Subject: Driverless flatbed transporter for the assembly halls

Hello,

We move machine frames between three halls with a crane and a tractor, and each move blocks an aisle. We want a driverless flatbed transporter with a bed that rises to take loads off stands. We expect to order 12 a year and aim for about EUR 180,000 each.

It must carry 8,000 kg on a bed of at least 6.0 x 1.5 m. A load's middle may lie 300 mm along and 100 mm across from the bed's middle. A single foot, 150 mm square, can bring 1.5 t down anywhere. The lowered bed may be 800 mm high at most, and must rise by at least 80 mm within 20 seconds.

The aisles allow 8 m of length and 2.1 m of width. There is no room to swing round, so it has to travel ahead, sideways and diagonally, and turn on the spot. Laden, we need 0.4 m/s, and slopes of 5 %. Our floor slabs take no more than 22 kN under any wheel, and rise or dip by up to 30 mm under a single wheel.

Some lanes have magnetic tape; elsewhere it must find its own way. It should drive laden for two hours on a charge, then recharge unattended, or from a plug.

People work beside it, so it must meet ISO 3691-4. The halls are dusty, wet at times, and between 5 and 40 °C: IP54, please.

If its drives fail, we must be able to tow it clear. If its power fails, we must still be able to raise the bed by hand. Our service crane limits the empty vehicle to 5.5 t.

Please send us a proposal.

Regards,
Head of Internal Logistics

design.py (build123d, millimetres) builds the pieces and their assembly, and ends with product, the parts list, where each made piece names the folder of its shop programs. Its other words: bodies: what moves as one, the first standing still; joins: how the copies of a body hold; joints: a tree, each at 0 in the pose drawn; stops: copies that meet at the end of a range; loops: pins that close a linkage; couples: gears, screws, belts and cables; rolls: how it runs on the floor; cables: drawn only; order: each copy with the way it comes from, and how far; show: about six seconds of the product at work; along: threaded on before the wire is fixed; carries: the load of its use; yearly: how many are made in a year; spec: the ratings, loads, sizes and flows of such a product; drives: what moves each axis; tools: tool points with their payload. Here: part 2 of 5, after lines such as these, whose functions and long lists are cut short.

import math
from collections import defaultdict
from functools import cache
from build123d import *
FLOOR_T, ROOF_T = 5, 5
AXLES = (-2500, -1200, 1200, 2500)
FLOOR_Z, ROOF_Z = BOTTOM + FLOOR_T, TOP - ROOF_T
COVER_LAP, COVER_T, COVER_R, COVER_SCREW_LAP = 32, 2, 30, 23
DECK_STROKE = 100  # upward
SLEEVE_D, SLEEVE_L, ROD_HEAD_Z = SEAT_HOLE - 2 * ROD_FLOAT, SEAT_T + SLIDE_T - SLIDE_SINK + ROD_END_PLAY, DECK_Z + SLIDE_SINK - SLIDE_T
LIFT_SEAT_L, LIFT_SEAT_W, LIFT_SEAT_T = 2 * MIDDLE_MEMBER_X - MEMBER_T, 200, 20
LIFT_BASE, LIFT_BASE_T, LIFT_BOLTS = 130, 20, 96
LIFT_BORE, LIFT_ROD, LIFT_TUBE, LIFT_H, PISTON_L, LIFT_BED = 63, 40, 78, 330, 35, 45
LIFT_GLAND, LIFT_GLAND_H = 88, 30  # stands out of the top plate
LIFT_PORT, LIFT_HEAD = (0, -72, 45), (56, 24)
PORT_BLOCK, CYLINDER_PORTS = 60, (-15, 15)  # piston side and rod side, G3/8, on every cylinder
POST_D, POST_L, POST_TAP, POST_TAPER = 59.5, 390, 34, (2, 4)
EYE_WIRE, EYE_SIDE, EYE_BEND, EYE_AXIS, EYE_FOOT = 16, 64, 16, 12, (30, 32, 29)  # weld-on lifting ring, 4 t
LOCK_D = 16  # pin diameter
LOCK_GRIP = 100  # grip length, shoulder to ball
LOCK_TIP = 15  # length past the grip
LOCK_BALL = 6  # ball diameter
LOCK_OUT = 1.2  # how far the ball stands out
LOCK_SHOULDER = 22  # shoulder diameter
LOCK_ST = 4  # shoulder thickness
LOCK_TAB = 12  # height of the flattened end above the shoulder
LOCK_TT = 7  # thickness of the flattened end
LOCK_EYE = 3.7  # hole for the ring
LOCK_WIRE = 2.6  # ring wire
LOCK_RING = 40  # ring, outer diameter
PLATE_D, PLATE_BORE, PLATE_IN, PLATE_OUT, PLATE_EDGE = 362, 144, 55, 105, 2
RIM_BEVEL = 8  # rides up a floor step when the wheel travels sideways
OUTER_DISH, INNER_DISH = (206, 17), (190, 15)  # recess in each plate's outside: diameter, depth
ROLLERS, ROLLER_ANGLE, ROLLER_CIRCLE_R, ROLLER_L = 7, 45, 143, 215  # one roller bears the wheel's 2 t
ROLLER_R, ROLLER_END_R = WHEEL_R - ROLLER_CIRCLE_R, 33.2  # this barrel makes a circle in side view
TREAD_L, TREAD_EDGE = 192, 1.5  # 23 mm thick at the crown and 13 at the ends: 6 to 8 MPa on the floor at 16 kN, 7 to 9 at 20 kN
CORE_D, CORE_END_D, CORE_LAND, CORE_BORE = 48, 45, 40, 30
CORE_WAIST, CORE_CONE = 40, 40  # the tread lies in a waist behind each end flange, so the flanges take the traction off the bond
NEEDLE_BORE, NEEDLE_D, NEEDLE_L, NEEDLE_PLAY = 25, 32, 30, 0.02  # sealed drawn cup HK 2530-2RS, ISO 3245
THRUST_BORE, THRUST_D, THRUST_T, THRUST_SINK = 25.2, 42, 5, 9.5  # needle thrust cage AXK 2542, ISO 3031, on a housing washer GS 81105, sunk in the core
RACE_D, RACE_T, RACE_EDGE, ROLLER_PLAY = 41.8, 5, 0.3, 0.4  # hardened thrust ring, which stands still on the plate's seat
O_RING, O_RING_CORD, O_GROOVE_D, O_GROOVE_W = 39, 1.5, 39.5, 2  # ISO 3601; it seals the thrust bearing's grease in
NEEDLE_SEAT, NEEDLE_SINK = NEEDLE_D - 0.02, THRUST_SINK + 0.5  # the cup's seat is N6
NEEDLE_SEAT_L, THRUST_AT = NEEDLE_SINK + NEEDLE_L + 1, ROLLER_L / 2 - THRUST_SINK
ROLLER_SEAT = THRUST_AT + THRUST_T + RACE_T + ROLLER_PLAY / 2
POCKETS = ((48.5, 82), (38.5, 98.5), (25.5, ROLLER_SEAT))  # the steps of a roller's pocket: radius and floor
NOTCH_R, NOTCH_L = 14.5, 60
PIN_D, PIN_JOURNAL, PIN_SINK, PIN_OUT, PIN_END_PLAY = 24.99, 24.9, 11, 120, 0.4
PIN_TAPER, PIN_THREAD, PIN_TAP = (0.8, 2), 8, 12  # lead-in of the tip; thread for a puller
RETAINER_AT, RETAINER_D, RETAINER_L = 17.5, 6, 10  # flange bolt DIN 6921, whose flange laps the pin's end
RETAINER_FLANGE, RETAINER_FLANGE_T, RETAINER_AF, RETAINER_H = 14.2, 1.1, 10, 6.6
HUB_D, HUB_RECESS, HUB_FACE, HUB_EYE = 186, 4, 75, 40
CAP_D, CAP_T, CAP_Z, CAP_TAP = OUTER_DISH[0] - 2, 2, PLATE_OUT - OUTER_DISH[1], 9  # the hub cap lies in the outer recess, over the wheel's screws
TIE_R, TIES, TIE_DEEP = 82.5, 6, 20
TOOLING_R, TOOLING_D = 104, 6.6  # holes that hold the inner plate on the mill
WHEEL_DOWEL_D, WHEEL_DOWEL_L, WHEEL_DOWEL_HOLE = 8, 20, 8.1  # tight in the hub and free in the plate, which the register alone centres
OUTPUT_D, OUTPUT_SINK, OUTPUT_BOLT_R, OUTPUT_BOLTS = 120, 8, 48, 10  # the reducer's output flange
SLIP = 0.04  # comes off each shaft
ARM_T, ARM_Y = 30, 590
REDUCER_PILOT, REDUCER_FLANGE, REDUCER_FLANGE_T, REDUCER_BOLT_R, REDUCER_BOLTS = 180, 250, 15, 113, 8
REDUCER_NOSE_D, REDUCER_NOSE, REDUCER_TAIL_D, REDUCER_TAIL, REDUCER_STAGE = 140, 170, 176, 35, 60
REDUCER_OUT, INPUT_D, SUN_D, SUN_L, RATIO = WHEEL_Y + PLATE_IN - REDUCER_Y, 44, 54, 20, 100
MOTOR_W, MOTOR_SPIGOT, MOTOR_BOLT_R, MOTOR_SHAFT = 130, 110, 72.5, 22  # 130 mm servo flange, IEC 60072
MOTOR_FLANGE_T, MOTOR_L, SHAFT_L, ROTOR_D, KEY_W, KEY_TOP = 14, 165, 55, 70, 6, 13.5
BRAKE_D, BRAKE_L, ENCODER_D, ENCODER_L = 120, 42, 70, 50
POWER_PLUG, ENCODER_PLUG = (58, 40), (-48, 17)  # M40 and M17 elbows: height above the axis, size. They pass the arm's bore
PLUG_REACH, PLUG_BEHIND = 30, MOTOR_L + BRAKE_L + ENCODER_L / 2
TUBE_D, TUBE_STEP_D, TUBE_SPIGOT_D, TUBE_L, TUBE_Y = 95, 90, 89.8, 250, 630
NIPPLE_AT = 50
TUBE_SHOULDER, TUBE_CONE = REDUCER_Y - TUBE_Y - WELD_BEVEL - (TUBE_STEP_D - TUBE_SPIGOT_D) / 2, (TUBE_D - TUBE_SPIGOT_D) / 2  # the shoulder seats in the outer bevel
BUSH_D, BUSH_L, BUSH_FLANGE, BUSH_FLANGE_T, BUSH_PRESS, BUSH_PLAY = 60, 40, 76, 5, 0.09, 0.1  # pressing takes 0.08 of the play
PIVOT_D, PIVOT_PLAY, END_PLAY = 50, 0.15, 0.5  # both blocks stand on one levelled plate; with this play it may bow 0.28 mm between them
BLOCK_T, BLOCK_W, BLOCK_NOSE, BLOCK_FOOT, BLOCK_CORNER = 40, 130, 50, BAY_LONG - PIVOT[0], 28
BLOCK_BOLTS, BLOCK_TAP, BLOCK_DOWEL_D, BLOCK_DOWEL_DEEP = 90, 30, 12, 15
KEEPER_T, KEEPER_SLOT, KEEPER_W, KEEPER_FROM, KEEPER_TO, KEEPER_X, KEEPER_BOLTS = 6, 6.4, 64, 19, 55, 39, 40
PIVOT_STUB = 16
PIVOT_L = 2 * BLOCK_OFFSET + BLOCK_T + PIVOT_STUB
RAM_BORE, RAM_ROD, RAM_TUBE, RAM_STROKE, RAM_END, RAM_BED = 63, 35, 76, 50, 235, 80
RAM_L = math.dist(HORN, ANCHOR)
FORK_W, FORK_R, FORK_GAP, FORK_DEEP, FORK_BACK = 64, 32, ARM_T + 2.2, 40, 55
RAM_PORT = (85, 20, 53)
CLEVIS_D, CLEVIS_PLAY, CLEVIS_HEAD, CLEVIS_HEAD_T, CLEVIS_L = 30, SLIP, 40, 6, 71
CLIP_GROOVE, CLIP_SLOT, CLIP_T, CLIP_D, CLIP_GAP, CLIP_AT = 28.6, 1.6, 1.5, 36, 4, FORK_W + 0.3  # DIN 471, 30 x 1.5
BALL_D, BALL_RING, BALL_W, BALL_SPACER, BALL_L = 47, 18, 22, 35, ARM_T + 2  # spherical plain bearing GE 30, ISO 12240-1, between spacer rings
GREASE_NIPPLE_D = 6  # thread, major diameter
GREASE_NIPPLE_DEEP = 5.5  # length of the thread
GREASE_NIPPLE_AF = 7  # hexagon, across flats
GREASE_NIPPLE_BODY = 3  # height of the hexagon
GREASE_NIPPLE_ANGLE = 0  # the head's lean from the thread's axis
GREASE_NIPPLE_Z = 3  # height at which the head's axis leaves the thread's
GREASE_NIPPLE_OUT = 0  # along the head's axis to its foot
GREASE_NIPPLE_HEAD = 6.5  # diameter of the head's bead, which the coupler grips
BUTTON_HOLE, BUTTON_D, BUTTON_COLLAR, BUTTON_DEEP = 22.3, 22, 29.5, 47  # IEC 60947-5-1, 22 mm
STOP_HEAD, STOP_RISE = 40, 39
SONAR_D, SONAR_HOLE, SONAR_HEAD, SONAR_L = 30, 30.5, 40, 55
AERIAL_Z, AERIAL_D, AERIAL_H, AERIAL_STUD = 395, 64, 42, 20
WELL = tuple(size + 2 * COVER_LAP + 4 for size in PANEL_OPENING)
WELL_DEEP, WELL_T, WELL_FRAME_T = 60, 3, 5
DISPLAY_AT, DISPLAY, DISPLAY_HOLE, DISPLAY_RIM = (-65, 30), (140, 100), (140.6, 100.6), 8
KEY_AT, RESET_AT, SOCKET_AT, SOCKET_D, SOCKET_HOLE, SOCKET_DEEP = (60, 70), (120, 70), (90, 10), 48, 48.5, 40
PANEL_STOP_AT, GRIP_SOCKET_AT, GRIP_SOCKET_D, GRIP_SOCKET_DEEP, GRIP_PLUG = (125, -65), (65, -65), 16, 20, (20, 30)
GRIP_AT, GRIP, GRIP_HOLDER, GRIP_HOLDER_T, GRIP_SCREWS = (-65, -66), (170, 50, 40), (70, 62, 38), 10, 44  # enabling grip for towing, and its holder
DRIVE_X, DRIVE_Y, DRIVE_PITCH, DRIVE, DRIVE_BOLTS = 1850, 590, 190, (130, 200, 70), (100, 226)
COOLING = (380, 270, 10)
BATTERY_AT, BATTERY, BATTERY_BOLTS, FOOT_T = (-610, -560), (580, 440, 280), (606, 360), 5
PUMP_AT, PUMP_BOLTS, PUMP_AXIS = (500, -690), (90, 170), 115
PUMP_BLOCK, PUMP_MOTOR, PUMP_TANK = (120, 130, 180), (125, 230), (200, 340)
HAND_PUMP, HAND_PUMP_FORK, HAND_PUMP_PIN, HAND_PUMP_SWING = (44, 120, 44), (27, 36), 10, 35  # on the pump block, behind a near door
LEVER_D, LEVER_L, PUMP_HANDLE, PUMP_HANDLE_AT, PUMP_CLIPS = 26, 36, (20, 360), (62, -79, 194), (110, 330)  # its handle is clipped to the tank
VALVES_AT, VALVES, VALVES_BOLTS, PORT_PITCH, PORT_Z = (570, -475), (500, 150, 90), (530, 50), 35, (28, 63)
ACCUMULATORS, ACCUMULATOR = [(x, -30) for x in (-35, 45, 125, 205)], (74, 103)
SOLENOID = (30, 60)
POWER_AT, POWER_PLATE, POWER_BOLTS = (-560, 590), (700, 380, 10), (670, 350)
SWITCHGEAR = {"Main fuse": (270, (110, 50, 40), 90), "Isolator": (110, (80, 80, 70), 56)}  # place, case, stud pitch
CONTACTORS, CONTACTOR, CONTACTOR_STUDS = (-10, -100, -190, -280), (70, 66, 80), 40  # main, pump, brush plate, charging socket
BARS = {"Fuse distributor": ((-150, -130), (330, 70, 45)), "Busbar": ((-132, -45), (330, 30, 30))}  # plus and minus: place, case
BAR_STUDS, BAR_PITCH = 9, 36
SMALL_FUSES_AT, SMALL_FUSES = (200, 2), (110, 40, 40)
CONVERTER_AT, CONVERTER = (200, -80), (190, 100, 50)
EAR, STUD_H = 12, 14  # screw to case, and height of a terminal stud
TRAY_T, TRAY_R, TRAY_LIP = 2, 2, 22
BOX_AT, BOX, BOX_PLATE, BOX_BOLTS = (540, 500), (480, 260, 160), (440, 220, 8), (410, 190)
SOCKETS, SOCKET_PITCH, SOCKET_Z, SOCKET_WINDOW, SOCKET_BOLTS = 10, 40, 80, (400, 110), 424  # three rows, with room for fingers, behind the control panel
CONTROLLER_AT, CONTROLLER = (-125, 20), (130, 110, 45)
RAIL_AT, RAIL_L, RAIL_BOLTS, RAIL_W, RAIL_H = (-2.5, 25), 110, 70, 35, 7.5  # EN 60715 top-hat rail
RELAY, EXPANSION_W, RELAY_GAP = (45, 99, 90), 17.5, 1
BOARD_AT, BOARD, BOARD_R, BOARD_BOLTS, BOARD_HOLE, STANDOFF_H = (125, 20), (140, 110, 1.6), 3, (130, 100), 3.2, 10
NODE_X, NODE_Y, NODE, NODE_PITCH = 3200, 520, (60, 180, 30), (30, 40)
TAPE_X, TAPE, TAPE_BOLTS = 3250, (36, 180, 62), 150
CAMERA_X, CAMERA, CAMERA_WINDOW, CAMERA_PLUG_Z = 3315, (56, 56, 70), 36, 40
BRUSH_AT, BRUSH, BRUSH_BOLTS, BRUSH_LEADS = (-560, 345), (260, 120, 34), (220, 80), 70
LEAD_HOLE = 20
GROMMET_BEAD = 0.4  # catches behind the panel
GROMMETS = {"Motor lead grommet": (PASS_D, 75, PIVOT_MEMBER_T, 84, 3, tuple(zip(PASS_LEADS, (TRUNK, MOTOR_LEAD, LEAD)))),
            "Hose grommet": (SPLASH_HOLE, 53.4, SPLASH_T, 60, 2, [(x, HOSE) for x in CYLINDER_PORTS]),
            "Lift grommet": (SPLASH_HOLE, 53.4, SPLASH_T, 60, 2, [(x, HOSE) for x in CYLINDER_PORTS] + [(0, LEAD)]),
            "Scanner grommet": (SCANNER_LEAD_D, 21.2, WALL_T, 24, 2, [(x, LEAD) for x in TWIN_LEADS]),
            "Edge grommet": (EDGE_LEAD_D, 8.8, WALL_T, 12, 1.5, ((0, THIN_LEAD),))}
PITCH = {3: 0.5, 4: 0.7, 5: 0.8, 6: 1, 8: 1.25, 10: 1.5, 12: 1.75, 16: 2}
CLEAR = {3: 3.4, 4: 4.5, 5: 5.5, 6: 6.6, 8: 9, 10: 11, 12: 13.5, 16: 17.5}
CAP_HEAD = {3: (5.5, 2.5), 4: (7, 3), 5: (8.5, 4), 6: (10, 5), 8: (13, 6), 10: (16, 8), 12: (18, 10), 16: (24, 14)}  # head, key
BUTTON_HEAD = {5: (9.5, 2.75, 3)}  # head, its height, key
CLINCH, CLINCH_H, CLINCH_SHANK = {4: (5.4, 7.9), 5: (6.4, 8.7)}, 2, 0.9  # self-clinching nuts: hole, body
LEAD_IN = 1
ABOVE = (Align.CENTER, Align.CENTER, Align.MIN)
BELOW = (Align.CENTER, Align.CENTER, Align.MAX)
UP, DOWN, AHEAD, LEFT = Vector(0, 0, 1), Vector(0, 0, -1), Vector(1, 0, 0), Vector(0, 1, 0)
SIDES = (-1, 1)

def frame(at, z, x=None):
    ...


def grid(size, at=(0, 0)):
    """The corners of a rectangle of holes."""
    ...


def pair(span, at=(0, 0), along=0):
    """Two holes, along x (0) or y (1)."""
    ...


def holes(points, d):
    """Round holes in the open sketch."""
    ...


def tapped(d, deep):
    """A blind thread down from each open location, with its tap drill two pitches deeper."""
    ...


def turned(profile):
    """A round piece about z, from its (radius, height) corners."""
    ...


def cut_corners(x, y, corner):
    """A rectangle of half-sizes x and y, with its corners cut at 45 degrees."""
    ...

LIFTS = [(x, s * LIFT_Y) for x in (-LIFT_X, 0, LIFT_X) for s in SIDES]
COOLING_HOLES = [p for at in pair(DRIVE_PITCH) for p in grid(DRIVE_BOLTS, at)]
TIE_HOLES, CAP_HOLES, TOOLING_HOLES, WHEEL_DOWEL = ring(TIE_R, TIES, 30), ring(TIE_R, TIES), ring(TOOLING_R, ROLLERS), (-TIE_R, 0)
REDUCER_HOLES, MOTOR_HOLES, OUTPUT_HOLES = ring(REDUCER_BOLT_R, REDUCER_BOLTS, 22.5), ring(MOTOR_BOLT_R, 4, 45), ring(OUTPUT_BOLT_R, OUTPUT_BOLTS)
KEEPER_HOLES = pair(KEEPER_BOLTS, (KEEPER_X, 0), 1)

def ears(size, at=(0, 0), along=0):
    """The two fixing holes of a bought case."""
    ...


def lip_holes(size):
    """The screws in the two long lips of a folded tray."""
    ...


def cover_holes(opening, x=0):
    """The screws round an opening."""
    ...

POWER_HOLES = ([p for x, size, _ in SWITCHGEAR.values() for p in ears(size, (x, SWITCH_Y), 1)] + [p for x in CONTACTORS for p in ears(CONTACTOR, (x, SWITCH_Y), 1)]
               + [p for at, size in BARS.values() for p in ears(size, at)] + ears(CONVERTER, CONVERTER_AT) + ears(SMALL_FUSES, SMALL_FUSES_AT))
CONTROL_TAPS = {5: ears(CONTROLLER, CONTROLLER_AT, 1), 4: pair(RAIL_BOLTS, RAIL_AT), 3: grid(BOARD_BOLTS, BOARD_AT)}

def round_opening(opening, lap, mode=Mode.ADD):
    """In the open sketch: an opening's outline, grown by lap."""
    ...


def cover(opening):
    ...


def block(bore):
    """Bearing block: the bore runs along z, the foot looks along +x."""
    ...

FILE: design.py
@cache
def make_pivot_tube():
    end, seat, spigot = TUBE_L / 2, BUSH_D / 2, TUBE_SPIGOT_D / 2
    with BuildPart() as tube:
        add(turned([(seat + LEAD_IN, -end), (spigot - LEAD_IN, -end), (spigot, LEAD_IN - end), (spigot, TUBE_SHOULDER), (TUBE_D / 2, TUBE_SHOULDER + TUBE_CONE), (TUBE_D / 2, end),
                    (seat + LEAD_IN, end), (seat, end - LEAD_IN), (seat, LEAD_IN - end)]))
        with Locations(frame((0, 0, NIPPLE_AT), AHEAD)):
            Cylinder(GREASE_NIPPLE_D / 2, TUBE_D, align=ABOVE, mode=Mode.SUBTRACT)  # grease reaches both bushes along the pin
    return tube.part


@cache
def make_pivot_block():
    with BuildPart() as body:
        add(block(PIVOT_D))
        with Locations(frame((BLOCK_FOOT, 0, 0), AHEAD)):
            Cylinder(BLOCK_DOWEL_D / 2, BLOCK_DOWEL_DEEP + 1, align=BELOW, mode=Mode.SUBTRACT)
        with Locations(*KEEPER_HOLES):
            Cylinder(8 / 2, BLOCK_T, mode=Mode.SUBTRACT)
    return body.part


@cache
def make_pivot_pin():
    with BuildPart() as pin:
        Cylinder((PIVOT_D - PIVOT_PLAY) / 2, PIVOT_L, align=ABOVE)
        chamfer(pin.edges().filter_by(GeomType.CIRCLE), 2 * LEAD_IN)
        with Locations((KEEPER_FROM, 0, PIVOT_STUB - KEEPER_T / 2)):
            Box(PIVOT_D, PIVOT_D, KEEPER_SLOT, align=(Align.MIN, Align.CENTER, Align.CENTER), mode=Mode.SUBTRACT)  # slot for the keeper
    return pin.part


@cache
def make_keeper_plate():
    with BuildPart() as keeper:
        with BuildSketch():
            with Locations(((KEEPER_FROM + KEEPER_TO) / 2, 0)):
                RectangleRounded(KEEPER_TO - KEEPER_FROM - 0.4, KEEPER_W, 4)
            holes(KEEPER_HOLES, CLEAR[8])
        extrude(amount=KEEPER_T)
    return keeper.part


@cache
def make_cylinder_pin():
    r, groove, head = (CLEVIS_D - CLEVIS_PLAY) / 2, CLIP_GROOVE / 2, CLEVIS_HEAD / 2
    return turned([(0, -CLEVIS_L), (r - LEAD_IN, -CLEVIS_L), (r, LEAD_IN - CLEVIS_L), (r, -CLIP_AT - CLIP_SLOT), (groove, -CLIP_AT - CLIP_SLOT), (groove, -CLIP_AT), (r, -CLIP_AT),
                   (r, 0), (head, 0), (head, CLEVIS_HEAD_T - LEAD_IN), (head - LEAD_IN, CLEVIS_HEAD_T), (0, CLEVIS_HEAD_T)])


# ---------------------------------------------------------------- Mecanum wheel


def roller_frame(hand, index):
    """A roller's middle: z along its pin toward the outer plate, x away from the axle. hand: 1 right, -1 left."""
    return Rot(0, 0, index * 360 / ROLLERS) * Pos(ROLLER_CIRCLE_R, 0, 0) * Rot(-hand * ROLLER_ANGLE, 0, 0)


def side_plate(hand, outer):
    with BuildPart() as plate:
        dish_d, dish_deep = OUTER_DISH if outer else INNER_DISH
        rim, bore, dish, floor, c = PLATE_D / 2, PLATE_BORE / 2, dish_d / 2, PLATE_OUT - dish_deep, PLATE_EDGE
        add(turned([(bore, PLATE_IN), (rim, PLATE_IN), (rim, PLATE_OUT - RIM_BEVEL), (rim - RIM_BEVEL, PLATE_OUT), (dish + c, PLATE_OUT), (dish, PLATE_OUT - c), (dish, floor), (bore, floor)]))
        face = PLATE_IN if outer else PLATE_IN + HUB_RECESS  # the hub bears here
        if outer:
            with Locations(*[frame((*at, face), DOWN) for at in TIE_HOLES]):
                tapped(10, TIE_DEEP)
                Hole((10 - PITCH[10]) / 2, PLATE_OUT)
            with Locations(*[(*at, CAP_Z) for at in CAP_HOLES]):
                tapped(5, CAP_TAP)
        else:
            Cylinder(HUB_D / 2, face, align=ABOVE, mode=Mode.SUBTRACT)
            with Locations(*TIE_HOLES):
                Hole(CLEAR[10] / 2, PLATE_OUT)
            with Locations(*TOOLING_HOLES):
                Hole(TOOLING_D / 2, PLATE_OUT)
        with Locations((*WHEEL_DOWEL, face)):
            Cylinder(WHEEL_DOWEL_HOLE / 2, WHEEL_DOWEL_L / 2 + 1, align=ABOVE, mode=Mode.SUBTRACT)
        for index in range(ROLLERS):
            roller = Plane(roller_frame(hand, index))
            for radius, floor in POCKETS:
                with BuildSketch(roller.offset(floor)):
                    with Locations((radius, 0)):
                        SlotCenterToCenter(2 * radius, 2 * radius)
                extrude(amount=-floor, mode=Mode.SUBTRACT)
            with Locations(roller):
                Cylinder(NEEDLE_BORE / 2, ROLLER_SEAT + PIN_SINK if outer else PIN_OUT + 1, align=ABOVE, mode=Mode.SUBTRACT)
            if not outer:  # a notch round the pin's end, open to the rim and the back
                with BuildSketch(roller.offset(PIN_OUT)):
                    with Locations((NOTCH_L / 2 - NOTCH_R, -hand * (NOTCH_L / 2 - NOTCH_R))):
                        RectangleRounded(NOTCH_L, NOTCH_L, NOTCH_R)
                extrude(amount=NOTCH_L, mode=Mode.SUBTRACT)
                with Locations(roller.location * Pos(0, -hand * RETAINER_AT, PIN_OUT)):
                    Cylinder(RETAINER_D / 2, PIN_OUT - ROLLER_SEAT + 1, align=BELOW, mode=Mode.SUBTRACT)
    return plate.part


@cache
def make_right_outer_plate():
    return side_plate(1, outer=True)


@cache
def make_left_outer_plate():
    return side_plate(-1, outer=True)


@cache
def make_right_inner_plate():
    return side_plate(1, outer=False)


@cache
def make_left_inner_plate():
    return side_plate(-1, outer=False)


HUB_BACK, HUB_BORE = -PLATE_IN - HUB_RECESS, REDUCER_NOSE_D + 4


@cache
def make_hub():
    rim, boss, bore, spigot, c = HUB_D / 2 - SLIP, PLATE_BORE / 2 - SLIP, HUB_BORE / 2, OUTPUT_D / 2, LEAD_IN
    web = PLATE_IN - OUTPUT_SINK
    with BuildPart() as hub:
        add(turned([(HUB_EYE / 2, HUB_FACE), (boss - c, HUB_FACE), (boss, HUB_FACE - c), (boss, PLATE_IN), (rim, PLATE_IN), (rim, HUB_BACK + c), (rim - c, HUB_BACK), (bore + c, HUB_BACK),
                    (bore, HUB_BACK + c), (bore, web), (spigot + c, web), (spigot, web + c), (spigot, PLATE_IN), (HUB_EYE / 2, PLATE_IN)]))
        with Locations(*OUTPUT_HOLES):
            Hole(CLEAR[12] / 2)
        with Locations(*TIE_HOLES):
            Hole(CLEAR[10] / 2)
        with Locations((*WHEEL_DOWEL, HUB_BACK), (*WHEEL_DOWEL, PLATE_IN)):
            Cylinder(WHEEL_DOWEL_D / 2, WHEEL_DOWEL_L + 2, mode=Mode.SUBTRACT)
    return hub.part


@cache
def make_hub_cap():
    with BuildPart() as cap:
        with BuildSketch():
            Circle(CAP_D / 2)
            holes([(0, 0)], HUB_EYE)
            holes(CAP_HOLES, CLEAR[5])
        extrude(amount=CAP_T)
    return cap.part


def both_ends(half):
    """The corners of a profile, from those of its upper half."""
    return half + [(r, -z) for r, z in reversed(half)]


CORE_BED = [(CORE_WAIST / 2, TREAD_L / 2), (CORE_WAIST / 2, CORE_LAND / 2 + CORE_CONE), (CORE_D / 2, CORE_LAND / 2)]


@cache
def make_roller_core():
    end, seat, recess, c = ROLLER_L / 2, NEEDLE_SEAT / 2, THRUST_D / 2, LEAD_IN / 2
    outside = [(CORE_END_D / 2, end), (CORE_D / 2, THRUST_AT), (CORE_D / 2, TREAD_L / 2), *CORE_BED]
    inside = [(recess + c, end), (recess, end - c), (recess, THRUST_AT), (seat + c, THRUST_AT), (seat, end - NEEDLE_SINK), (seat, end - NEEDLE_SEAT_L), (CORE_BORE / 2, end - NEEDLE_SEAT_L)]
    return turned(both_ends(outside) + both_ends(inside)[::-1])


@cache
def make_roller_tread():
    top, bottom = both_ends([(ROLLER_END_R, TREAD_L / 2)])
    with BuildPart() as tread:
        with BuildSketch(Plane.XZ) as section:
            with BuildLine():
                ThreePointArc(bottom, (ROLLER_R, 0), top)
                Polyline(top, *both_ends(CORE_BED), bottom)
            make_face()
            fillet([section.vertices().sort_by_distance(corner)[0] for corner in (top, bottom)], TREAD_EDGE)
        revolve(axis=Axis.Z)
    return tread.part


@cache
def make_thrust_ring():
    bore, rim, root, face, flank, c = THRUST_BORE / 2, RACE_D / 2, O_GROOVE_D / 2, RACE_T / 2, O_GROOVE_W / 2, RACE_EDGE
    return turned(both_ends([(bore, face - c), (bore + c, face), (rim - c, face), (rim, face - c), (rim, flank), (root, flank)]))


PIN_TIP, PIN_END = PIN_END_PLAY / 2 - ROLLER_SEAT - PIN_SINK, PIN_OUT - PIN_END_PLAY / 2
PIN_RACEWAY = both_ends([(PIN_JOURNAL / 2, THRUST_AT + LEAD_IN), (PIN_D / 2, THRUST_AT)])


@cache
def make_roller_pin():
    r, (narrow, long) = PIN_JOURNAL / 2, PIN_TAPER
    with BuildPart() as pin:
        add(turned([(0, PIN_END), (r - RACE_EDGE, PIN_END), (r, PIN_END - RACE_EDGE), *PIN_RACEWAY, (r, PIN_TIP + long), (r - narrow, PIN_TIP), (0, PIN_TIP)]))
        with Locations((0, 0, PIN_END)):
            tapped(PIN_THREAD, PIN_TAP)
    return pin.part


# ---------------------------------------------------------------- electrical housings


def tray(size):
    """A folded tray on z = 0, open upward, with open corners and a lip turned out from each wall."""
    length, width, depth = size
    t, out = TRAY_T, TRAY_R + TRAY_T
    with BuildPart() as box:
        for plane, span, run in ((Plane.YZ, width, length), (Plane.XZ, length, width)):
            h = span / 2
            half = [(h, 0), (h, depth - t), (h + TRAY_LIP, depth - t), (h + TRAY_LIP, depth), (h - t, depth), (h - t, t)]
            with BuildSketch(plane) as section:
                Polygon(*half, *[(-a, b) for a, b in reversed(half)], align=None)
                for (a, b), radius in ((half[0], out), (half[1], TRAY_R), (half[4], out), (half[5], TRAY_R)):
                    fillet([section.vertices().sort_by_distance((s * a, b))[0] for s in SIDES], radius)
            extrude(amount=run / 2 - out, both=True)
    return box.part


def well_strip(length):
    with BuildPart() as strip:
        Box(length, WELL_DEEP, WELL_T, align=ABOVE)
    return strip.part


@cache
def make_well_sill():
    return well_strip(WELL[0] + 2 * WELL_T)


@cache
def make_well_side():
    return well_strip(WELL[1])


@cache
def make_well_frame():
    with BuildPart() as back:
        with BuildSketch():
            Rectangle(*[size + 2 * WELL_T for size in WELL])
            round_opening("Panel", 0, Mode.SUBTRACT)
            holes(cover_holes("Panel"), 5)
        extrude(amount=WELL_FRAME_T)
    return back.part


@cache
def make_panel_cover():
    with BuildPart() as panel:
        add(cover("Panel"))
        with BuildSketch():
            with Locations(DISPLAY_AT):
                Rectangle(*DISPLAY_HOLE)
            with Locations(KEY_AT, RESET_AT, PANEL_STOP_AT):
                Circle(BUTTON_HOLE / 2)
            with Locations(GRIP_SOCKET_AT):
                Circle((GRIP_SOCKET_D + 0.5) / 2)
            with Locations(*pair(GRIP_SCREWS, GRIP_AT)):
                Circle(CLEAR[5] / 2)
            with Locations(SOCKET_AT):
                Circle(SOCKET_HOLE / 2)
        extrude(amount=COVER_T, mode=Mode.SUBTRACT)
    return panel.part


@cache
def make_control_box():
    with BuildPart() as box:
        add(tray(BOX))
        with BuildSketch():
            with Locations(*grid(BOX_BOLTS)):
                Circle(CLEAR[5] / 2)
            with Locations(*lip_holes(BOX)):
                Circle(CLINCH[5][0] / 2)
        extrude(amount=BOX[2], mode=Mode.SUBTRACT)
        with BuildSketch(Plane.XZ.offset(BOX[1] / 2)):
            with Locations((0, SOCKET_Z)):
                Rectangle(*SOCKET_WINDOW)
            with Locations(*pair(SOCKET_BOLTS, (0, SOCKET_Z))):
                Circle(CLINCH[4][0] / 2)
        extrude(amount=-TRAY_T, mode=Mode.SUBTRACT)
    return box.part


def drilled_plate(size, *patterns, radius=5):
    """A plate with round corners; each pattern is its places and their diameter."""
    with BuildPart() as plate:
        with BuildSketch():
            RectangleRounded(size[0], size[1], radius)
            for points, d in patterns:
                holes(points, d)
        extrude(amount=size[2])
    return plate.part


@cache
def make_box_lid():
    return drilled_plate((BOX[0] + 2 * TRAY_LIP, BOX[1] + 2 * TRAY_LIP, TRAY_T), (lip_holes(BOX), CLEAR[5]))


@cache
def make_control_plate():
    return drilled_plate(BOX_PLATE, (grid(BOX_BOLTS), CLEAR[5]), *[(points, d) for d, points in CONTROL_TAPS.items()])


@cache
def make_power_plate():
    return drilled_plate(POWER_PLATE, (grid(POWER_BOLTS), CLEAR[5]), (POWER_HOLES, 5))


@cache
def make_cooling_plate():
    return drilled_plate(COOLING, (COOLING_HOLES, CLEAR[5]))


@cache
def make_io_board():
    return drilled_plate(BOARD, (grid(BOARD_BOLTS), BOARD_HOLE), radius=BOARD_R)


# ---------------------------------------------------------------- bought: fasteners and bearings


def key_socket(top, across, deep):
    with BuildSketch(Plane.XY.offset(top)) as socket:
        RegularPolygon(across / 2, 6, major_radius=False)
    extrude(socket.sketch, amount=-deep, mode=Mode.SUBTRACT)


@cache
def make_cap_screw(d, length):  # ISO 4762
    head, key = CAP_HEAD[d]
    with BuildPart() as screw:
        add(turned([(0, -length), (0.45 * d, -length), (d / 2, 0.05 * d - length), (d / 2, 0), (head / 2, 0), (head / 2, 0.9 * d), (head / 2 - 0.1 * d, d), (0, d)]))
        key_socket(d, key, 0.55 * d)
    return screw.part


@cache
def make_button_screw(d, length):  # ISO 7380
    head, height, key = BUTTON_HEAD[d]
    with BuildPart() as screw:
        Cylinder(head / 2, height, align=ABOVE)
        fillet(screw.edges().group_by(Axis.Z)[-1], 0.8 * height)
        Cylinder(d / 2, length, align=BELOW)
        key_socket(height, key, 0.6 * height)
    return screw.part


@cache
def make_dowel(d, length):  # ISO 2338
    with BuildPart() as dowel:
        Cylinder(d / 2, length, align=ABOVE)
        chamfer(dowel.edges().filter_by(GeomType.CIRCLE), d / 10)
    return dowel.part


@cache
def make_nut(d, across, height):
    with BuildPart() as nut:
        with BuildSketch():
            RegularPolygon(across / 2, 6, major_radius=False)
            holes([(0, 0)], d)
        extrude(amount=height)
    return nut.part


@cache
def make_clinch_nut(d):
    shank, body = CLINCH[d]
    return turned([(d / 2, -CLINCH_SHANK), (shank / 2, -CLINCH_SHANK), (shank / 2, 0), (body / 2, 0), (body / 2, CLINCH_H), (d / 2, CLINCH_H)])


@cache
def make_standoff():
    with BuildPart() as standoff:
        with BuildSketch():
            RegularPolygon(5.5 / 2, 6, major_radius=False)
        extrude(amount=STANDOFF_H)
        Cylinder(3 / 2, 6, align=BELOW)
        with Locations((0, 0, STANDOFF_H)):
            Cylinder(3 / 2, 6, align=BELOW, mode=Mode.SUBTRACT)
    return standoff.part


@cache
def make_circlip():
    with BuildPart() as clip:
        with BuildSketch():
            Circle(CLIP_D / 2)
            holes([(0, 0)], CLIP_GROOVE)
            Rectangle(CLIP_GAP, CLIP_D, align=(Align.CENTER, Align.MAX), mode=Mode.SUBTRACT)
        extrude(amount=CLIP_T)
    return clip.part


@cache
def make_roller_bearing():
    bore, cup = (NEEDLE_BORE + NEEDLE_PLAY) / 2, NEEDLE_D / 2
    return turned([(bore, -NEEDLE_L), (cup - 0.5, -NEEDLE_L), (cup, 1 - NEEDLE_L), (cup, -0.5), (cup - 0.5, 0), (bore, 0)])


@cache
def make_washer(bore, d, thickness):
    with BuildPart() as washer:
        Cylinder(d / 2, thickness, align=ABOVE)
        Hole(bore / 2)
    return washer.part


@cache
def make_thrust_seal():
    with BuildPart() as seal:
        Torus((O_RING + O_RING_CORD) / 2, O_RING_CORD / 2)
    return seal.part


@cache
def make_retaining_bolt():
    with BuildPart() as bolt:
        with BuildSketch():
            RegularPolygon(RETAINER_AF / 2, 6, major_radius=False)
        extrude(amount=RETAINER_H)
        add(turned([(0, -RETAINER_L), (0.4 * RETAINER_D, -RETAINER_L), (RETAINER_D / 2, 0.1 * RETAINER_D - RETAINER_L), (RETAINER_D / 2, 0), (RETAINER_FLANGE / 2, 0), (RETAINER_FLANGE / 2, RETAINER_FLANGE_T),
                    (RETAINER_D / 2, RETAINER_H / 2), (0, RETAINER_H / 2)]))
    return bolt.part


@cache
def make_lock_pin():
    up, down = (Align.CENTER, Align.CENTER, Align.MIN), (Align.CENTER, Align.CENTER, Align.MAX)
    with BuildPart() as pin:
        Cylinder(LOCK_D / 2, LOCK_ST + LOCK_TAB, align=up)
        fillet(pin.edges().sort_by(Axis.Z)[-1], 0.8)
        with Locations((LOCK_TT / 2 + LOCK_D, 0, LOCK_ST), (-LOCK_TT / 2 - LOCK_D, 0, LOCK_ST)):  # flats at the end
            Box(2 * LOCK_D, 2 * LOCK_D, LOCK_TAB, align=up, mode=Mode.SUBTRACT)
        with Locations(Location((0, 0, LOCK_ST + LOCK_TAB - LOCK_EYE / 2 - 1.5), (0, 90, 0))):
            Cylinder(LOCK_EYE / 2, 2 * LOCK_D, mode=Mode.SUBTRACT)
        Cylinder(LOCK_SHOULDER / 2, LOCK_ST, align=up)
        chamfer(pin.edges().filter_by(GeomType.CIRCLE).group_by(SortBy.RADIUS)[-1], 0.3)
        Cylinder(LOCK_D / 2, LOCK_GRIP + LOCK_TIP, align=down)
        chamfer(pin.edges().sort_by(Axis.Z)[0], 0.15 * LOCK_D)
        with Locations((LOCK_D / 2 + LOCK_OUT - LOCK_BALL / 2, 0, -LOCK_GRIP - LOCK_BALL / 2)):
            Sphere(LOCK_BALL / 2)
    return pin.part


@cache
def make_lock_ring():
    with BuildPart() as ring:
        middle = LOCK_ST + LOCK_TAB - LOCK_EYE / 2 - 1.5 + (LOCK_RING - LOCK_WIRE) / 2
        with Locations(Location((0, 0, middle), (90, 0, 0))):
            Torus((LOCK_RING - LOCK_WIRE) / 2, LOCK_WIRE / 2)
    return ring.part


@cache
def make_spherical_bearing():
    half = [(CLEVIS_D / 2, BALL_L / 2), (BALL_SPACER / 2, BALL_L / 2), (BALL_SPACER / 2, BALL_W / 2), (BALL_SPACER / 2 + 1, BALL_RING / 2), (BALL_D / 2 - 0.6, BALL_RING / 2), (BALL_D / 2, BALL_RING / 2 - 0.6)]
    return turned(both_ends(half))


@cache
def make_lifting_ring_foot():
    with BuildPart() as foot:
        Box(*EYE_FOOT, align=ABOVE)
        fillet(foot.edges().filter_by(Axis.X).group_by(Axis.Z)[-1], 12)
        along_x(-EYE_FOOT[0], EYE_FOOT[0], EYE_WIRE + 0.4, Mode.SUBTRACT, EYE_AXIS)
    return foot.part


@cache
def make_lifting_ring():
    """Folded down, along y from its hinge."""
    with BuildSketch(Plane.XY.offset(EYE_AXIS)) as loop:
        RectangleRounded(EYE_SIDE, EYE_SIDE, EYE_BEND, align=(Align.CENTER, Align.MIN))
    with BuildPart() as eye:
        with BuildSketch(Plane.YZ):
            with Locations((0, EYE_AXIS)):
                Circle(EYE_WIRE / 2)
        sweep(path=loop.sketch.wire())
    return eye.part


@cache
def make_grommet(which):
    hole, waist_d, panel, lip, lip_t, leads = GROMMETS[which]
    waist, face = waist_d / 2, panel / 2
    with BuildPart() as grommet:
        add(turned([(0, face + lip_t), (lip / 2, face + lip_t), (lip / 2, face), (waist, face), (waist, -face), (waist + GROMMET_BEAD, -face), (hole / 2 - GROMMET_BEAD, -face - lip_t), (0, -face - lip_t)]))
        for x, d in leads:
            with Locations((x, 0)):
                Hole(d / 2)
    return grommet.part


@cache
def make_lock_nut():  # ISO 7040 M8
    with BuildPart() as nut:
        add(make_nut(8, 13, 6.8))
        add(turned([(4, 6.8), (6.1, 6.8), (5.2, 9.2), (4, 9.2)]))
    return nut.part

@cache
def make_grease_nipple_nipple():
    lean = math.radians(GREASE_NIPPLE_ANGLE)
    along = (math.sin(lean), 0, math.cos(lean))
    with BuildPart() as nipple:
        Cylinder(GREASE_NIPPLE_D / 2, GREASE_NIPPLE_DEEP, align=(Align.CENTER, Align.CENTER, Align.MAX))
        chamfer(nipple.edges().group_by(Axis.Z)[0], 0.6)
        with BuildSketch():
            RegularPolygon(GREASE_NIPPLE_AF / 2, 6, major_radius=False, rotation=30)  # a flat faces +x
        extrude(amount=GREASE_NIPPLE_BODY)
        with BuildSketch(Plane(origin=(0, 0, GREASE_NIPPLE_Z), x_dir=(along[2], 0, -along[0]), z_dir=(0, -1, 0))):  # half the head
            f = GREASE_NIPPLE_OUT
            Polygon((0, 0), (3, 0), (3, f), (2.45, f + 1.4), (2.45, f + 2.8), (GREASE_NIPPLE_HEAD / 2, f + 3.8), (GREASE_NIPPLE_HEAD / 2, f + 4.9), (1.6, f + 7.5), (0, f + 7.5), align=None)
        revolve(axis=Axis((0, 0, GREASE_NIPPLE_Z), along))
        with Locations(Plane(origin=(0, 0, GREASE_NIPPLE_Z), x_dir=(along[2], 0, -along[0]), z_dir=along).offset(GREASE_NIPPLE_OUT + 7.5)):
            Cylinder(1, 1, mode=Mode.SUBTRACT)
            with Locations((0, 0, -0.9)):
                Sphere(0.9)  # the ball that closes it
        with Locations((0, 0, -GREASE_NIPPLE_DEEP)):
            Cylinder(1.25, GREASE_NIPPLE_DEEP + GREASE_NIPPLE_Z, align=(Align.CENTER, Align.CENTER, Align.MIN), mode=Mode.SUBTRACT)
    return nipple.part


# ---------------------------------------------------------------- bought: wheel drive and hydraulics


@cache
def make_reducer_housing():
    tail, pilot, nose = REDUCER_TAIL_D / 2, (REDUCER_PILOT - SLIP) / 2, REDUCER_NOSE_D / 2
    with BuildPart() as housing:
        add(turned([(MOTOR_SPIGOT / 2, -REDUCER_TAIL), (tail, -REDUCER_TAIL), (tail, -ARM_T), (pilot, 2 - ARM_T), (pilot, 0), (REDUCER_FLANGE / 2, 0), (REDUCER_FLANGE / 2, REDUCER_FLANGE_T),
                    (nose, REDUCER_FLANGE_T), (nose, REDUCER_NOSE - 3), (nose - 3, REDUCER_NOSE), (OUTPUT_D / 2 + 0.05, REDUCER_NOSE), (OUTPUT_D / 2 + 0.05, REDUCER_STAGE),
                    (SUN_D / 2 + 0.5, REDUCER_STAGE), (SUN_D / 2 + 0.5, REDUCER_STAGE - SUN_L - 0.1), (INPUT_D / 2 + 0.05, REDUCER_STAGE - SUN_L - 0.1), (INPUT_D / 2 + 0.05, 6 - REDUCER_TAIL), (MOTOR_SPIGOT / 2, 6 - REDUCER_TAIL)]))
        with Locations(*REDUCER_HOLES):
            Hole(CLEAR[10] / 2)
        with Locations(*[(*at, -REDUCER_TAIL) for at in MOTOR_HOLES]):
            Cylinder(8 / 2, 20, align=ABOVE, mode=Mode.SUBTRACT)
    return housing.part


@cache
def make_reducer_output():
    with BuildPart() as output:
        with Locations((0, 0, REDUCER_OUT)):
            Cylinder((OUTPUT_D - SLIP) / 2, REDUCER_OUT - REDUCER_STAGE - 0.1, align=BELOW)
        chamfer(output.edges().group_by(Axis.Z)[-1], LEAD_IN)
        with Locations(*[(*at, REDUCER_OUT) for at in OUTPUT_HOLES]):
            Cylinder(12 / 2, 26, align=BELOW, mode=Mode.SUBTRACT)
    return output.part


@cache
def make_reducer_input():
    """Sun shaft, with a keyed bore for the motor."""
    with BuildPart() as sun:
        with Locations((0, 0, REDUCER_STAGE)):
            Cylinder(INPUT_D / 2, REDUCER_STAGE + REDUCER_TAIL - 8, align=BELOW)
            Cylinder(SUN_D / 2, SUN_L, align=BELOW)
        with BuildSketch(Plane.XY.offset(-REDUCER_TAIL)):
            Circle(MOTOR_SHAFT / 2)
            Rectangle(KEY_W, KEY_TOP + 0.3, align=(Align.CENTER, Align.MIN))
        extrude(amount=SHAFT_L + 2, mode=Mode.SUBTRACT)
    return sun.part


def angled_plug(up, d):
    """An elbow socket on the motor's rear cap; it can be swung to either side."""
    with Locations(frame((0, 0, -PLUG_BEHIND), LEFT * up)):
        Cylinder(d / 2 - 1, abs(up), align=ABOVE)
    with Locations(frame((0, up, -PLUG_BEHIND), AHEAD)):
        Cylinder(d / 2, 2 * PLUG_REACH)


@cache
def make_motor_stator():
    with BuildPart() as motor:
        with BuildSketch():
            RectangleRounded(MOTOR_W, MOTOR_W, 12)
            holes(MOTOR_HOLES, CLEAR[8])
        extrude(amount=-MOTOR_FLANGE_T)
        with BuildSketch(Plane.XY.offset(-MOTOR_FLANGE_T)):
            Polygon(*cut_corners(MOTOR_W / 2 - 3, MOTOR_W / 2 - 3, 35), align=None)
        extrude(amount=MOTOR_FLANGE_T - MOTOR_L)
        Cylinder((MOTOR_SPIGOT - SLIP) / 2, 5, align=ABOVE)
        Cylinder(MOTOR_SHAFT / 2 + 0.05, 2 * MOTOR_L, mode=Mode.SUBTRACT)
        with Locations((0, 0, -MOTOR_L / 2)):
            Cylinder(ROTOR_D / 2 + 0.7, MOTOR_L - 49.8, mode=Mode.SUBTRACT)
    return motor.part


@cache
def make_motor_rotor():
    with BuildPart() as rotor:
        with Locations((0, 0, SHAFT_L)):
            Cylinder(MOTOR_SHAFT / 2, SHAFT_L + MOTOR_L + BRAKE_L + ENCODER_L / 2, align=BELOW)
        with Locations((0, 0, -MOTOR_L / 2)):
            Cylinder(ROTOR_D / 2, MOTOR_L - 50)  # magnets
        with Locations((0, 0, -MOTOR_L - BRAKE_L / 2)):
            Cylinder(BRAKE_D / 2 - 14, 6)  # brake disc
        with Locations((0, KEY_TOP / 2, SHAFT_L - 25)):
            Box(KEY_W - 0.02, KEY_TOP, 40)  # DIN 6885 key
    return rotor.part


@cache
def make_motor_brake():
    with BuildPart() as brake:
        with Locations((0, 0, -MOTOR_L - BRAKE_L / 2)):
            Cylinder(BRAKE_D / 2, BRAKE_L)
            Cylinder(MOTOR_SHAFT / 2 + 1, BRAKE_L, mode=Mode.SUBTRACT)
            Cylinder(BRAKE_D / 2 - 12, 6.6, mode=Mode.SUBTRACT)
    return brake.part


@cache
def make_motor_encoder():
    with BuildPart() as encoder:
        with Locations((0, 0, -MOTOR_L - BRAKE_L)):
            Cylinder(ENCODER_D / 2, ENCODER_L, align=BELOW)
            fillet(encoder.edges().group_by(Axis.Z)[0], 4)
        angled_plug(*POWER_PLUG)
        angled_plug(*ENCODER_PLUG)
        with Locations((0, 0, -MOTOR_L - BRAKE_L)):
            Cylinder(MOTOR_SHAFT / 2 + 1, ENCODER_L / 2 + 1, align=BELOW, mode=Mode.SUBTRACT)
    return encoder.part


def fork(at, way):
    """A cylinder's fork about a pin along y at x = at; its back lies along way."""
    with BuildPart() as end:
        with BuildSketch(Plane.XZ):
            with Locations((at, 0)):
                Circle(FORK_R)
            with Locations((at + way * FORK_BACK / 2, 0)):
                Rectangle(FORK_BACK, 2 * FORK_R)
            holes([(at, 0)], CLEVIS_D)
        extrude(amount=FORK_W / 2, both=True)
        with Locations((at, 0, 0)):
            Box(2 * FORK_DEEP, FORK_GAP, 2 * FORK_BACK, mode=Mode.SUBTRACT)
    return end.part


def along_x(start, end, d, mode=Mode.ADD, z=0):
    with Locations(frame((start, 0, z), AHEAD)):
        Cylinder(d / 2, end - start, align=ABOVE, mode=mode)


@cache
def make_ram_barrel():
    with BuildPart() as barrel:
        add(fork(0, 1))
        along_x(FORK_BACK - 5, RAM_END, RAM_TUBE)
        with Locations((RAM_PORT[0], 0, RAM_PORT[2] - 5)):
            Box(PORT_BLOCK, 2 * RAM_PORT[1], 30)  # hose-burst valve, with the stroke sensor's plug
        along_x(RAM_BED, RAM_BED + PISTON_L + RAM_STROKE, RAM_BORE, Mode.SUBTRACT)
        along_x(RAM_BED, RAM_END, RAM_ROD + 0.1, Mode.SUBTRACT)
    return barrel.part


@cache
def make_ram_rod():
    piston = RAM_BED + RAM_STROKE / 2
    with BuildPart() as rod:
        add(fork(RAM_L, -1))
        along_x(piston, RAM_L - FORK_DEEP - 5, RAM_ROD)
        along_x(piston, piston + PISTON_L, RAM_BORE - 0.1)
    return rod.part


@cache
def make_lift_barrel():
    with BuildPart() as barrel:
        with BuildSketch():
            RectangleRounded(LIFT_BASE, LIFT_BASE, 12)
            holes(grid((LIFT_BOLTS, LIFT_BOLTS)), CLEAR[12])
        extrude(amount=LIFT_BASE_T)
        Cylinder(LIFT_TUBE / 2, LIFT_H, align=ABOVE)
        with Locations((0, 0, LIFT_H)):
            Cylinder(LIFT_GLAND / 2, LIFT_GLAND_H, align=BELOW)
        chamfer(barrel.edges().group_by(Axis.Z)[-1], 4)
        with Locations((0, LIFT_PORT[1] + 20, LIFT_PORT[2])):
            Box(PORT_BLOCK, 40, 50)  # load-holding valve, with one plug for its coil and the stroke sensor
        with Locations((0, 0, LIFT_BED)):
            Cylinder(LIFT_BORE / 2, PISTON_L + DECK_STROKE, align=ABOVE, mode=Mode.SUBTRACT)
            Cylinder(LIFT_ROD / 2 + 0.05, LIFT_H, align=ABOVE, mode=Mode.SUBTRACT)
    return barrel.part


LIFT_ROD_TOP = ROD_HEAD_Z - FLOOR_Z - LIFT_SEAT_T


@cache
def make_lift_rod():
    foot, top, (head, high) = LIFT_BED, LIFT_ROD_TOP, LIFT_HEAD
    with BuildPart() as rod:
        add(turned([(0, foot), (LIFT_BORE / 2 - 0.05, foot), (LIFT_BORE / 2 - 0.05, foot + PISTON_L), (LIFT_ROD / 2, foot + PISTON_L), (LIFT_ROD / 2, top - high), (head / 2, top - high),
                    (head / 2, top), (0, top)]))
        with Locations((0, 0, top)):
            Cylinder(16 / 2, POST_TAP, align=BELOW, mode=Mode.SUBTRACT)
    return rod.part


def footed(size, bolts, d, foot=FOOT_T):
    """A bought case on z = 0, on a foot that reaches round its screws."""
    reach = [max(size[k], 2 * max(abs(p[k]) for p in bolts) + 2 * EAR) for k in (0, 1)]
    with BuildPart() as case:
        with BuildSketch():
            RectangleRounded(*reach, 4)
            holes(bolts, CLEAR[d])
        extrude(amount=foot)
        with BuildSketch():
            RectangleRounded(size[0], size[1], 4)
        extrude(amount=size[2])
    return case.part


def studs(points, height, d=10):
    """Terminals on top of a case."""
    with Locations(*[(*at, height) for at in points]):
        Cylinder(d / 2, STUD_H, align=ABOVE)


def sockets(points, way, d=16):
    """Sockets on a side of a case."""
    with Locations(*[frame(at, way) for at in points]):
        Cylinder(d / 2, STUD_H, align=ABOVE)


PUMP_PORTS = [(-PUMP_BLOCK[0] / 2, y, PORT_Z[0]) for y in (40, -40)]  # pressure, return
PUMP_STUDS = [(-PUMP_BLOCK[0] / 2 - PUMP_MOTOR[1] + x, 0) for x in (25, 60)]
PUMP_STUD_Z = PUMP_AXIS + PUMP_MOTOR[0] / 2 - 2
LEVER_AT, HAND_PORT = (0, -PUMP_BLOCK[1] / 2, PUMP_BLOCK[2] + HAND_PUMP[2] / 2), (0, 20)


@cache
def make_power_unit():
    """Motor, pump block and oil tank on one axis; the hand pump stands on the block and draws from the same tank."""
    with BuildPart() as pump:
        add(footed(PUMP_BLOCK, grid(PUMP_BOLTS), 8))
        sockets(PUMP_PORTS, -AHEAD, 22)
        along_x(-PUMP_BLOCK[0] / 2 - PUMP_MOTOR[1], -PUMP_BLOCK[0] / 2, PUMP_MOTOR[0], z=PUMP_AXIS)
        along_x(PUMP_BLOCK[0] / 2, PUMP_BLOCK[0] / 2 + PUMP_TANK[1], PUMP_TANK[0], z=PUMP_AXIS)
        ends = pump.edges().filter_by(GeomType.CIRCLE).sort_by(Axis.X)
        fillet([ends[0], ends[-1]], 12)
        studs(PUMP_STUDS, PUMP_STUD_Z)
        with Locations((PUMP_TANK[1] - 20, 0, PUMP_AXIS + PUMP_TANK[0] / 2 - 5)):
            Cylinder(20, 30, align=ABOVE)  # filler and breather
        with Locations(LEVER_AT):
            with Locations((0, (HAND_PUMP[1] - HAND_PUMP_FORK[1]) / 2)):
                Box(*HAND_PUMP)
            Box(*HAND_PUMP_FORK, HAND_PUMP[2], mode=Mode.SUBTRACT)
            Cylinder(HAND_PUMP_PIN / 2, HAND_PUMP[0], rotation=(0, 90, 0))
        studs([HAND_PORT], PUMP_BLOCK[2] + HAND_PUMP[2], 20)
        for x in PUMP_CLIPS:
            with Locations((x, *PUMP_HANDLE_AT[1:])):
                Box(STUD_H, 8, PUMP_HANDLE[0] + 5, align=BELOW)
                Cylinder(PUMP_HANDLE[0] / 2 + 0.8, STUD_H, rotation=(0, 90, 0))
                Cylinder(PUMP_HANDLE[0] / 2, STUD_H, rotation=(0, 90, 0), mode=Mode.SUBTRACT)
                Box(STUD_H, PUMP_HANDLE[0] - 1.5, PUMP_HANDLE[0], align=ABOVE, mode=Mode.SUBTRACT)  # mouth of the spring clip
    return pump.part


@cache
def make_pump_lever():
    """Socket for the handle, along z from its pin."""
    with BuildPart() as lever:
        with Locations((0, 0, LEVER_L)):
            Cylinder(LEVER_D / 2, LEVER_L + HAND_PUMP_PIN, align=BELOW)
            Cylinder(PUMP_HANDLE[0] / 2 + 0.25, LEVER_L - HAND_PUMP_PIN, align=BELOW, mode=Mode.SUBTRACT)
        Cylinder(HAND_PUMP_PIN / 2 + 0.05, LEVER_D, rotation=(0, 90, 0), mode=Mode.SUBTRACT)
    return lever.part


@cache
def make_pump_handle():
    with BuildPart() as tube:
        Cylinder(PUMP_HANDLE[0] / 2, PUMP_HANDLE[1], align=ABOVE)
        Hole(PUMP_HANDLE[0] / 2 - 2)
    return tube.part


SECTIONS = 2 * len(AXLES) + len(LIFTS)  # one for each cylinder
SECTION_X = [(k - (SECTIONS - 1) / 2) * PORT_PITCH for k in range(SECTIONS)]
VALVE_FEEDS = [(-VALVES[0] / 2, y, PORT_Z[0]) for y in (-50, 50)]
VALVE_PLUGS = [(x - VALVES[0] / 2, -30) for x in (20, 55)]  # on-off coils; driver of the proportional valves
HAND_INLET = (5, -62)  # of the flow divider


@cache
def make_valve_block():
    with BuildPart() as valves:
        add(footed(VALVES, grid(VALVES_BOLTS), 8))
        sockets([(x, VALVES[1] / 2, z) for x in SECTION_X for z in PORT_Z], LEFT, 20)
        sockets(VALVE_FEEDS, -AHEAD, 22)
        studs(VALVE_PLUGS + [HAND_INLET], VALVES[2], 18)
        with Locations(*[(x, 50, VALVES[2]) for x in SECTION_X]):
            Cylinder(SOLENOID[0] / 2, SOLENOID[1], align=ABOVE)  # proportional valves
        with Locations((-130, -30, VALVES[2])):
            with GridLocations(PORT_PITCH, PORT_PITCH, 3, 2):
                Cylinder(SOLENOID[0] / 2, SOLENOID[1], align=ABOVE)  # on-off valves
        with Locations(*[(*at, VALVES[2]) for at in ACCUMULATORS]):
            Cylinder(18 / 2, 16, align=BELOW, mode=Mode.SUBTRACT)
    return valves.part


@cache
def make_accumulator():
    with BuildPart() as shell:
        with Locations((0, 0, 15)):
            Cylinder(ACCUMULATOR[0] / 2, ACCUMULATOR[1] - 15, align=ABOVE)
        fillet(shell.edges().filter_by(GeomType.CIRCLE), 30)
        Cylinder(15, ACCUMULATOR[1] + 12, align=ABOVE)
        Cylinder(18 / 2, 14, align=BELOW)
    return shell.part


# ---------------------------------------------------------------- bought: electrics

BATTERY_POLES = [(BATTERY[0] / 2, y, 70) for y in (-60, 0, 60)]  # minus, plus, data


@cache
def make_battery():
    with BuildPart() as battery:
        add(footed(BATTERY, grid(BATTERY_BOLTS), 8))
        sockets(BATTERY_POLES, AHEAD, 26)
        with Locations(*[(*at, BATTERY[2]) for at in pair(BATTERY[0] - 120)]):
            Box(16, 140, 24, align=ABOVE)  # lifting handles
            Box(16, 110, 14, align=ABOVE, mode=Mode.SUBTRACT)
    return battery.part


DRIVE_INLETS = [(x, -DRIVE[1] / 2, 26) for x in (-30, 0, 30)]  # plus and minus on M8 studs under boots; bus
DRIVE_LOOPS = [(0, y) for y in (-75, -50, -25)]
DRIVE_OUTLETS = {(0, 0): 17, (0, 44): 40, (0, 86): 12}  # place and size of the sockets: encoder; motor and brake; ride-height sensor


@cache
def make_servo_drive():
    with BuildPart() as drive:
        add(footed(DRIVE, grid(DRIVE_BOLTS), 5))
        with Locations((0, 0, DRIVE[2])):
            with Locations(*pair(88)):
                with GridLocations(10, 0, 3, 1):
                    Box(5, DRIVE[1] - 20, 10, align=BELOW, mode=Mode.SUBTRACT)  # cooling ribs
        sockets(DRIVE_INLETS, -LEFT)
        studs(DRIVE_LOOPS, DRIVE[2], 16)
        for at, d in DRIVE_OUTLETS.items():
            studs([at], DRIVE[2], d)
    return drive.part


def terminal_case(size, terminals, along=1, d=10):
    with BuildPart() as case:
        add(footed(size, ears(size, along=along), 5))
        studs(terminals, size[2], d)
    return case.part


BAR_TERMINALS = [((k - (BAR_STUDS - 1) / 2) * BAR_PITCH, 0) for k in range(BAR_STUDS)]
CONTACTOR_TERMINALS = [*pair(CONTACTOR_STUDS, (0, 10)), (0, -20)]  # two poles and the coil's plug
CONVERTER_TERMINALS = [(-75, -20), (-75, 20), (30, 0), (-20, 0)]  # minus, plus, 24 V, enable
CONTROLLER_PLUGS = [(x, y) for y in (-35, 0, 35) for x in range(-50, 51, 20)]
SMALL_FUSE_TERMINALS = [(x, 0) for x in (0, -38, 38)]  # feed; charging; converter
NODE_PORTS = [(i * NODE_PITCH[0] / 2, (k - 1.5) * NODE_PITCH[1]) for k in range(4) for i in SIDES]
NODE_INLETS = [(x, -NODE[1] / 2, NODE[2] / 2) for x in (-19, 0, 19)]


@cache
def make_main_fuse():
    _, size, pitch = SWITCHGEAR["Main fuse"]
    return terminal_case(size, pair(pitch))


@cache
def make_isolator():
    _, size, pitch = SWITCHGEAR["Isolator"]
    with BuildPart() as isolator:
        add(terminal_case(size, pair(pitch)))
        with Locations((0, 0, size[2])):
            Box(14, 64, 26, align=ABOVE)  # handle
    return isolator.part


@cache
def make_contactor():
    return terminal_case(CONTACTOR, CONTACTOR_TERMINALS)


@cache
def make_busbar():
    return terminal_case(BARS["Busbar"][1], BAR_TERMINALS, along=0)


@cache
def make_fuse_distributor():
    return terminal_case(BARS["Fuse distributor"][1], BAR_TERMINALS, along=0)


@cache
def make_fuse_block():
    return terminal_case(SMALL_FUSES, SMALL_FUSE_TERMINALS, along=0)


@cache
def make_converter():
    return terminal_case(CONVERTER, CONVERTER_TERMINALS, along=0)


@cache
def make_controller():
    return terminal_case(CONTROLLER, CONTROLLER_PLUGS, d=16)


@cache
def make_corner_node():
    with BuildPart() as node:
        add(terminal_case(NODE, NODE_PORTS, along=0, d=15))
        sockets(NODE_INLETS, -LEFT, 15)
    return node.part


@cache
def make_mounting_rail():
    half = [(12.5, 1), (12.5, RAIL_H), (RAIL_W / 2, RAIL_H), (RAIL_W / 2, RAIL_H - 1), (13.5, RAIL_H - 1), (13.5, 0)]
    with BuildPart() as rail:
        with BuildSketch(Plane.YZ):
            Polygon(*half, *[(-y, z) for y, z in reversed(half)], align=None)
        extrude(amount=RAIL_L / 2, both=True)
        with Locations(*pair(RAIL_BOLTS)):
            Hole(CLEAR[4] / 2)
    return rail.part


RELAY_PLUGS = [(0, y) for y in range(-40, 41, 16)]


@cache
def make_rail_module(width):
    with BuildPart() as relay:
        with Locations((0, 0, 4)):
            Box(width, RELAY[1], RELAY[2] - 4, align=ABOVE)
        Box(width, RAIL_W - 1, RAIL_H, align=ABOVE, mode=Mode.SUBTRACT)
        with Locations((0, 0, RAIL_H)):
            Box(width, RAIL_W + 0.2, 1.1, align=BELOW, mode=Mode.SUBTRACT)  # the clip's barbs reach under the rail
        with Locations(*[(*at, RELAY[2]) for at in RELAY_PLUGS]):
            Box(width - 6, 12, 6, align=ABOVE)
    return relay.part


BOX_SOCKETS = [((k - (SOCKETS - 1) / 2) * SOCKET_PITCH, row * SOCKET_PITCH) for k in range(SOCKETS) for row in (-1, 0, 1)]


@cache
def make_socket_panel():
    with BuildPart() as panel:
        add(drilled_plate((SOCKET_BOLTS + 16, SOCKET_WINDOW[1] + 18, 4), (pair(SOCKET_BOLTS), CLEAR[4])))
        Box(SOCKET_WINDOW[0] - 1, SOCKET_WINDOW[1] - 1, 8, align=BELOW)
        studs(BOX_SOCKETS[:1], 4, 23)  # supply
        studs(BOX_SOCKETS[1:], 4, 16)
    return panel.part


@cache
def make_camera():
    with BuildPart() as camera:
        add(footed(CAMERA, ears(CAMERA), 5))
        Cylinder(CAMERA_WINDOW / 2 - 1, FLOOR_T + 8, align=BELOW)
        for s in SIDES:  # Ethernet; supply
            sockets([(0, s * CAMERA[1] / 2, CAMERA_PLUG_Z)], LEFT * s, 14)
    return camera.part


def under_floor(size, screws, leads):
    """A unit that hangs under z = 0, with two M6 threads and its glands on top."""
    with BuildPart() as unit:
        Box(*size, align=BELOW)
        fillet(unit.edges().filter_by(Axis.Z), 6)
        with Locations(*screws):
            Cylinder(6 / 2, 14, align=BELOW, mode=Mode.SUBTRACT)
        studs(leads, 0, LEAD_HOLE - 3)
    return unit.part


@cache
def make_tape_sensor():
    return under_floor(TAPE, pair(TAPE_BOLTS, along=1), [(0, 0)])


@cache
def make_brush_plate():
    with BuildPart() as plate:
        add(under_floor(BRUSH, pair(BRUSH_BOLTS[0]), pair(BRUSH_LEADS)))
        with Locations(*[(*at, -BRUSH[2]) for at in pair(BRUSH[1] / 2, along=1)]):
            Box(BRUSH[0] - 30, BRUSH[1] / 4, 5, align=BELOW)  # contact strips
        chamfer(plate.edges().filter_by(Axis.Y).group_by(Axis.Z)[0], 3)
    return plate.part


# ---------------------------------------------------------------- bought: fittings in the walls; z runs outward from the panel's face


def bushing(d, deep, head, height, edge=1.2):
    """A round head on a threaded barrel."""
    with BuildPart() as body:
        Cylinder(head / 2, height, align=ABOVE)
        fillet(body.edges().group_by(Axis.Z)[-1], edge)
        Cylinder(d / 2, deep, align=BELOW)
    return body.part


BUTTON_BARREL, COLLAR_H = 14, 11


@cache
def make_stop_button():
    with BuildPart() as button:
        add(bushing(BUTTON_D, BUTTON_BARREL, BUTTON_COLLAR, COLLAR_H))
        with Locations((0, 0, STOP_RISE - 19)):
            add(bushing(18, STOP_RISE - 19, STOP_HEAD, 19, 9.5))
    return button.part


@cache
def make_reset_button():
    with BuildPart() as button:
        add(bushing(BUTTON_D, BUTTON_BARREL, BUTTON_COLLAR, COLLAR_H))
        Cylinder(BUTTON_D / 2, COLLAR_H + 2, align=ABOVE)
    return button.part


@cache
def make_key_switch():
    with BuildPart() as switch:
        add(bushing(BUTTON_D, BUTTON_BARREL, BUTTON_COLLAR, COLLAR_H))
        with Locations((0, 0, COLLAR_H + 11)):
            Cylinder(12, 3, rotation=(0, 90, 0))  # key
    return switch.part


@cache
def make_contact_block():
    with BuildPart() as contacts:
        with Locations((0, 0, -BUTTON_BARREL)):
            Box(BUTTON_COLLAR, BUTTON_COLLAR, 6, align=BELOW)
            Box(20, 38, BUTTON_DEEP - BUTTON_BARREL, align=BELOW)
    return contacts.part


@cache
def make_sonar():
    with BuildPart() as sonar:
        add(bushing(SONAR_D, SONAR_L, SONAR_HEAD, 7, 2))
        with Locations((0, 0, 7)):
            Cylinder(SONAR_D / 2 - 3, 1.5, align=BELOW, mode=Mode.SUBTRACT)
    return sonar.part


@cache
def make_aerial():
    return bushing(AERIAL_STUD, 20, AERIAL_D, AERIAL_H, 12)


@cache
def make_charge_socket():
    with BuildPart() as socket:
        add(bushing(SOCKET_D, SOCKET_DEEP, SOCKET_D + 16, 22, 4))
        with Locations(*[(*at, 22) for at in pair(20)]):
            Cylinder(6, 16, align=BELOW, mode=Mode.SUBTRACT)
    return socket.part


@cache
def make_grip_socket():
    return bushing(GRIP_SOCKET_D, GRIP_SOCKET_DEEP, *GRIP_PLUG, 4)  # with the grip's elbow plug on it
